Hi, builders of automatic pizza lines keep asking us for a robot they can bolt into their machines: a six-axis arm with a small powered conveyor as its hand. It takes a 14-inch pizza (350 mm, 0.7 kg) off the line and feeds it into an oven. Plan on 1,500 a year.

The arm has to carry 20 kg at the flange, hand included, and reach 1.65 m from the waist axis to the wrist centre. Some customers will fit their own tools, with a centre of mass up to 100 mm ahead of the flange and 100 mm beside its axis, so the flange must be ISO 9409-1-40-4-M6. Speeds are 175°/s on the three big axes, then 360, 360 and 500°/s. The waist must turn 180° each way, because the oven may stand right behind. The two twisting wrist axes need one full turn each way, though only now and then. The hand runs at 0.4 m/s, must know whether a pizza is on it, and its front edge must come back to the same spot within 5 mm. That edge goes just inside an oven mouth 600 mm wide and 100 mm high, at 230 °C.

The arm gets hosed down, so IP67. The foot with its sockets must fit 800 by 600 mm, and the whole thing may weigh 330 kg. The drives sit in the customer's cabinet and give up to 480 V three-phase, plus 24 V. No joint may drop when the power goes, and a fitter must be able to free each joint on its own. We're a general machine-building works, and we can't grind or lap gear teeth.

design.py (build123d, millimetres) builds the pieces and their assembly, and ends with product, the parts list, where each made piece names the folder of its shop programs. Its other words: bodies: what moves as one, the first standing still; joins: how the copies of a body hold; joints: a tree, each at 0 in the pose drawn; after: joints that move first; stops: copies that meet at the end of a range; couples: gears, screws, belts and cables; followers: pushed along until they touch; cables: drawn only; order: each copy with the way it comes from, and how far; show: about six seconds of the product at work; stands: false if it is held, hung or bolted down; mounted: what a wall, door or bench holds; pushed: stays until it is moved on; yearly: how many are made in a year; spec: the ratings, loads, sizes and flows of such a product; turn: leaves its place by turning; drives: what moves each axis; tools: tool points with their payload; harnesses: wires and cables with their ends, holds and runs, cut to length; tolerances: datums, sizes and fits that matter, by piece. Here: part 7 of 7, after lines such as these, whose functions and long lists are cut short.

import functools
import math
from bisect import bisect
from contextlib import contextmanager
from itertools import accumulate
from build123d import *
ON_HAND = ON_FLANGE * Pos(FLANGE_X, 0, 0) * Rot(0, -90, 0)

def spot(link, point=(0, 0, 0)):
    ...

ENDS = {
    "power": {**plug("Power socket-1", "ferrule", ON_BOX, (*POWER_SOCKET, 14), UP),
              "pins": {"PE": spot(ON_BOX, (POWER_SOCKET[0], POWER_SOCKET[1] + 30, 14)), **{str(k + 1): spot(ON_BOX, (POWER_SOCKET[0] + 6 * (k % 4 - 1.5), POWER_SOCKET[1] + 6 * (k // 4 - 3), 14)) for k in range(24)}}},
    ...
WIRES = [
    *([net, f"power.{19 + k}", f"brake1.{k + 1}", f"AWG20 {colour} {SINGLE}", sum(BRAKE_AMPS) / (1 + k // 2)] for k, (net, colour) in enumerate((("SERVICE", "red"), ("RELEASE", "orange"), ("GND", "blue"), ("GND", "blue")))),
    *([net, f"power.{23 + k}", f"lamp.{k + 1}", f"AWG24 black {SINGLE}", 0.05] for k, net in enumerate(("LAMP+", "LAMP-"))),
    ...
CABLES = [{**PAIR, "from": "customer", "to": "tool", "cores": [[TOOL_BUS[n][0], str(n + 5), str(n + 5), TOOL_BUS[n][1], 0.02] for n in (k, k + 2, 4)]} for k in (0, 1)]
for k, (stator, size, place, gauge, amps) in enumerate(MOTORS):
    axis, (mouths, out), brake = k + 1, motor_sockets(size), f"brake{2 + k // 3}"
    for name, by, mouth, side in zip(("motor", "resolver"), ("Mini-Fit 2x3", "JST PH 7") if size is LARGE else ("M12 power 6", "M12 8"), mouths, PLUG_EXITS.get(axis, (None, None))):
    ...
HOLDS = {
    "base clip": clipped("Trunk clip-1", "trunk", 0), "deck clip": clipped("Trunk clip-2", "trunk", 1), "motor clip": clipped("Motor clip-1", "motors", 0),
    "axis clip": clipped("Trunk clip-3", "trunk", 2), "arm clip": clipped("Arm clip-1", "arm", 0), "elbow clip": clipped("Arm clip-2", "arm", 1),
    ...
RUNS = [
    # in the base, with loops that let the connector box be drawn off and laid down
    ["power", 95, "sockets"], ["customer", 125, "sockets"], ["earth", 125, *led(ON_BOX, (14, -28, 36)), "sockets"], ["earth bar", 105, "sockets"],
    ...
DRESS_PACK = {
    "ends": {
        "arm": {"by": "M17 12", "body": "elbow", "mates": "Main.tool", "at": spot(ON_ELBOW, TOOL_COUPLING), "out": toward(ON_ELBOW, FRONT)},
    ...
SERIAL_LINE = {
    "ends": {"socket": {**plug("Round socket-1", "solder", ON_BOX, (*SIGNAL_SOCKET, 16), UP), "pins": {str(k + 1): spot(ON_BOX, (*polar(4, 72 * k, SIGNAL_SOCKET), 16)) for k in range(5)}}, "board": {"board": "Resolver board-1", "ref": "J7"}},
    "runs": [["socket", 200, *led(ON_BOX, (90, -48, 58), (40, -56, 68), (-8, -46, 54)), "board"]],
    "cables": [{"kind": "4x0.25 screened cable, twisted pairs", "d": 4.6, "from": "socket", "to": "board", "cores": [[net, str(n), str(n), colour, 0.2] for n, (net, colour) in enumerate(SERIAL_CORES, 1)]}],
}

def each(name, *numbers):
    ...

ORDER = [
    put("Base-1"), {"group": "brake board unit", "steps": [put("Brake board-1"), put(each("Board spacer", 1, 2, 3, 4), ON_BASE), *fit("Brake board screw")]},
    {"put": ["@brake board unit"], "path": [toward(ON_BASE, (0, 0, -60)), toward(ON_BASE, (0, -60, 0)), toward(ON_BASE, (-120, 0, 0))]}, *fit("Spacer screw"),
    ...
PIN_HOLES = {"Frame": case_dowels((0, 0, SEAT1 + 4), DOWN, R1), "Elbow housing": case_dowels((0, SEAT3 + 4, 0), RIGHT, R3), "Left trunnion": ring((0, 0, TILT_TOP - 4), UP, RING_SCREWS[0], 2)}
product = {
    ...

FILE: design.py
    # The cabinet holds the six drives, the fuses of all rails, the contactors and the stop circuit, which cuts the drives and drops the brakes.
    # Power socket: up to 3 x 480 V from each drive to its motor, 6.5 / 6.5 / 2.6 / 1.3 / 1.3 / 1.3 A and three times that at the peak; at full speed the motors turn at 3960 / 4700 / 4220 / 3230 / 3050 / 3430 rpm.
    # Also 24 V 3 A through the brake board to the six brakes; 24 V for its buttons, only with the cabinet's key on service; 24 V to the lamp.
    # Its leading PE contact feeds the earth bar, and that each motor, the connector box, the base and the lower arm.
    # Signal socket: 24 V 0.2 A and the serial line to the resolver board, which reads each resolver through three screened pairs; the screens are earthed at both ends.
    # Customer socket: 24 V 3 A, bus and signals to the driver in the hand's gearmotor and to the light sensor.
    "harnesses": [{"name": "Main", "after": "Stopper-1", "ends": ENDS, "holds": HOLDS, "runs": RUNS, "wires": WIRES, "cables": CABLES},
                  {"name": "Dress pack", "after": "Stopper-1", **DRESS_PACK}, {"name": "Serial line", "after": "Round socket-1", **SERIAL_LINE}],
    "tools": [{"on": "Tool flange-1", "at": spot(ON_HAND), "payload_kg": 20}],
    "order": ORDER,
    "show": [
        {"move": {"waist": 21, "shoulder": 29, "elbow": -23, "bend": -6, "turn": -29}, "seconds": 1},
        {"move": {"belt": -720}, "seconds": 0.7, "steady": True},
        {"move": {"waist": -160, "shoulder": 20, "elbow": -45, "bend": 25, "turn": 20}, "seconds": 1.6},
        {"move": {"shoulder": 55, "elbow": -72, "roll": 10, "bend": 22, "turn": 15}, "seconds": 0.9},
        {"move": {"belt": 720}, "seconds": 0.7, "steady": True},
        {"move": {"waist": 0, "shoulder": 0, "elbow": 0, "roll": 0, "bend": 0, "turn": 0}, "seconds": 1.5},
    ],
    # The holes of the locating pins are reamed to close positions; those of the pairs that stay together for life get their last pass through both pieces.
    "tolerances": {**{piece: {"features": [{"at": list(point), "size": "H7", "position": 0.05} for point in points]} for piece, points in PIN_HOLES.items()},
                   "together": [["Elbow housing", "Gear case"], ["Tilt body", "Left trunnion"]]},
    "stands": False,
    "mounted": ["Base-1", *each("Floor bolt", 1, 2, 3)],
    # IP67: the oil rooms, the base with the connector box, the lower arm's hubs and the two terminal boxes have seals, and the harness has split seals where it leaves the base and at both ends of the lower arm;
    # the elbow's covers are only shields, over sealed motors with sealed plugs.
    "spec": {"grams": 282000, "volts": 480, "ip": 67, "mates": [["Tool flange-1", "PCD 40"]], "loads": [{"on": "Tool flange-1", "newtons": 200}]},
}
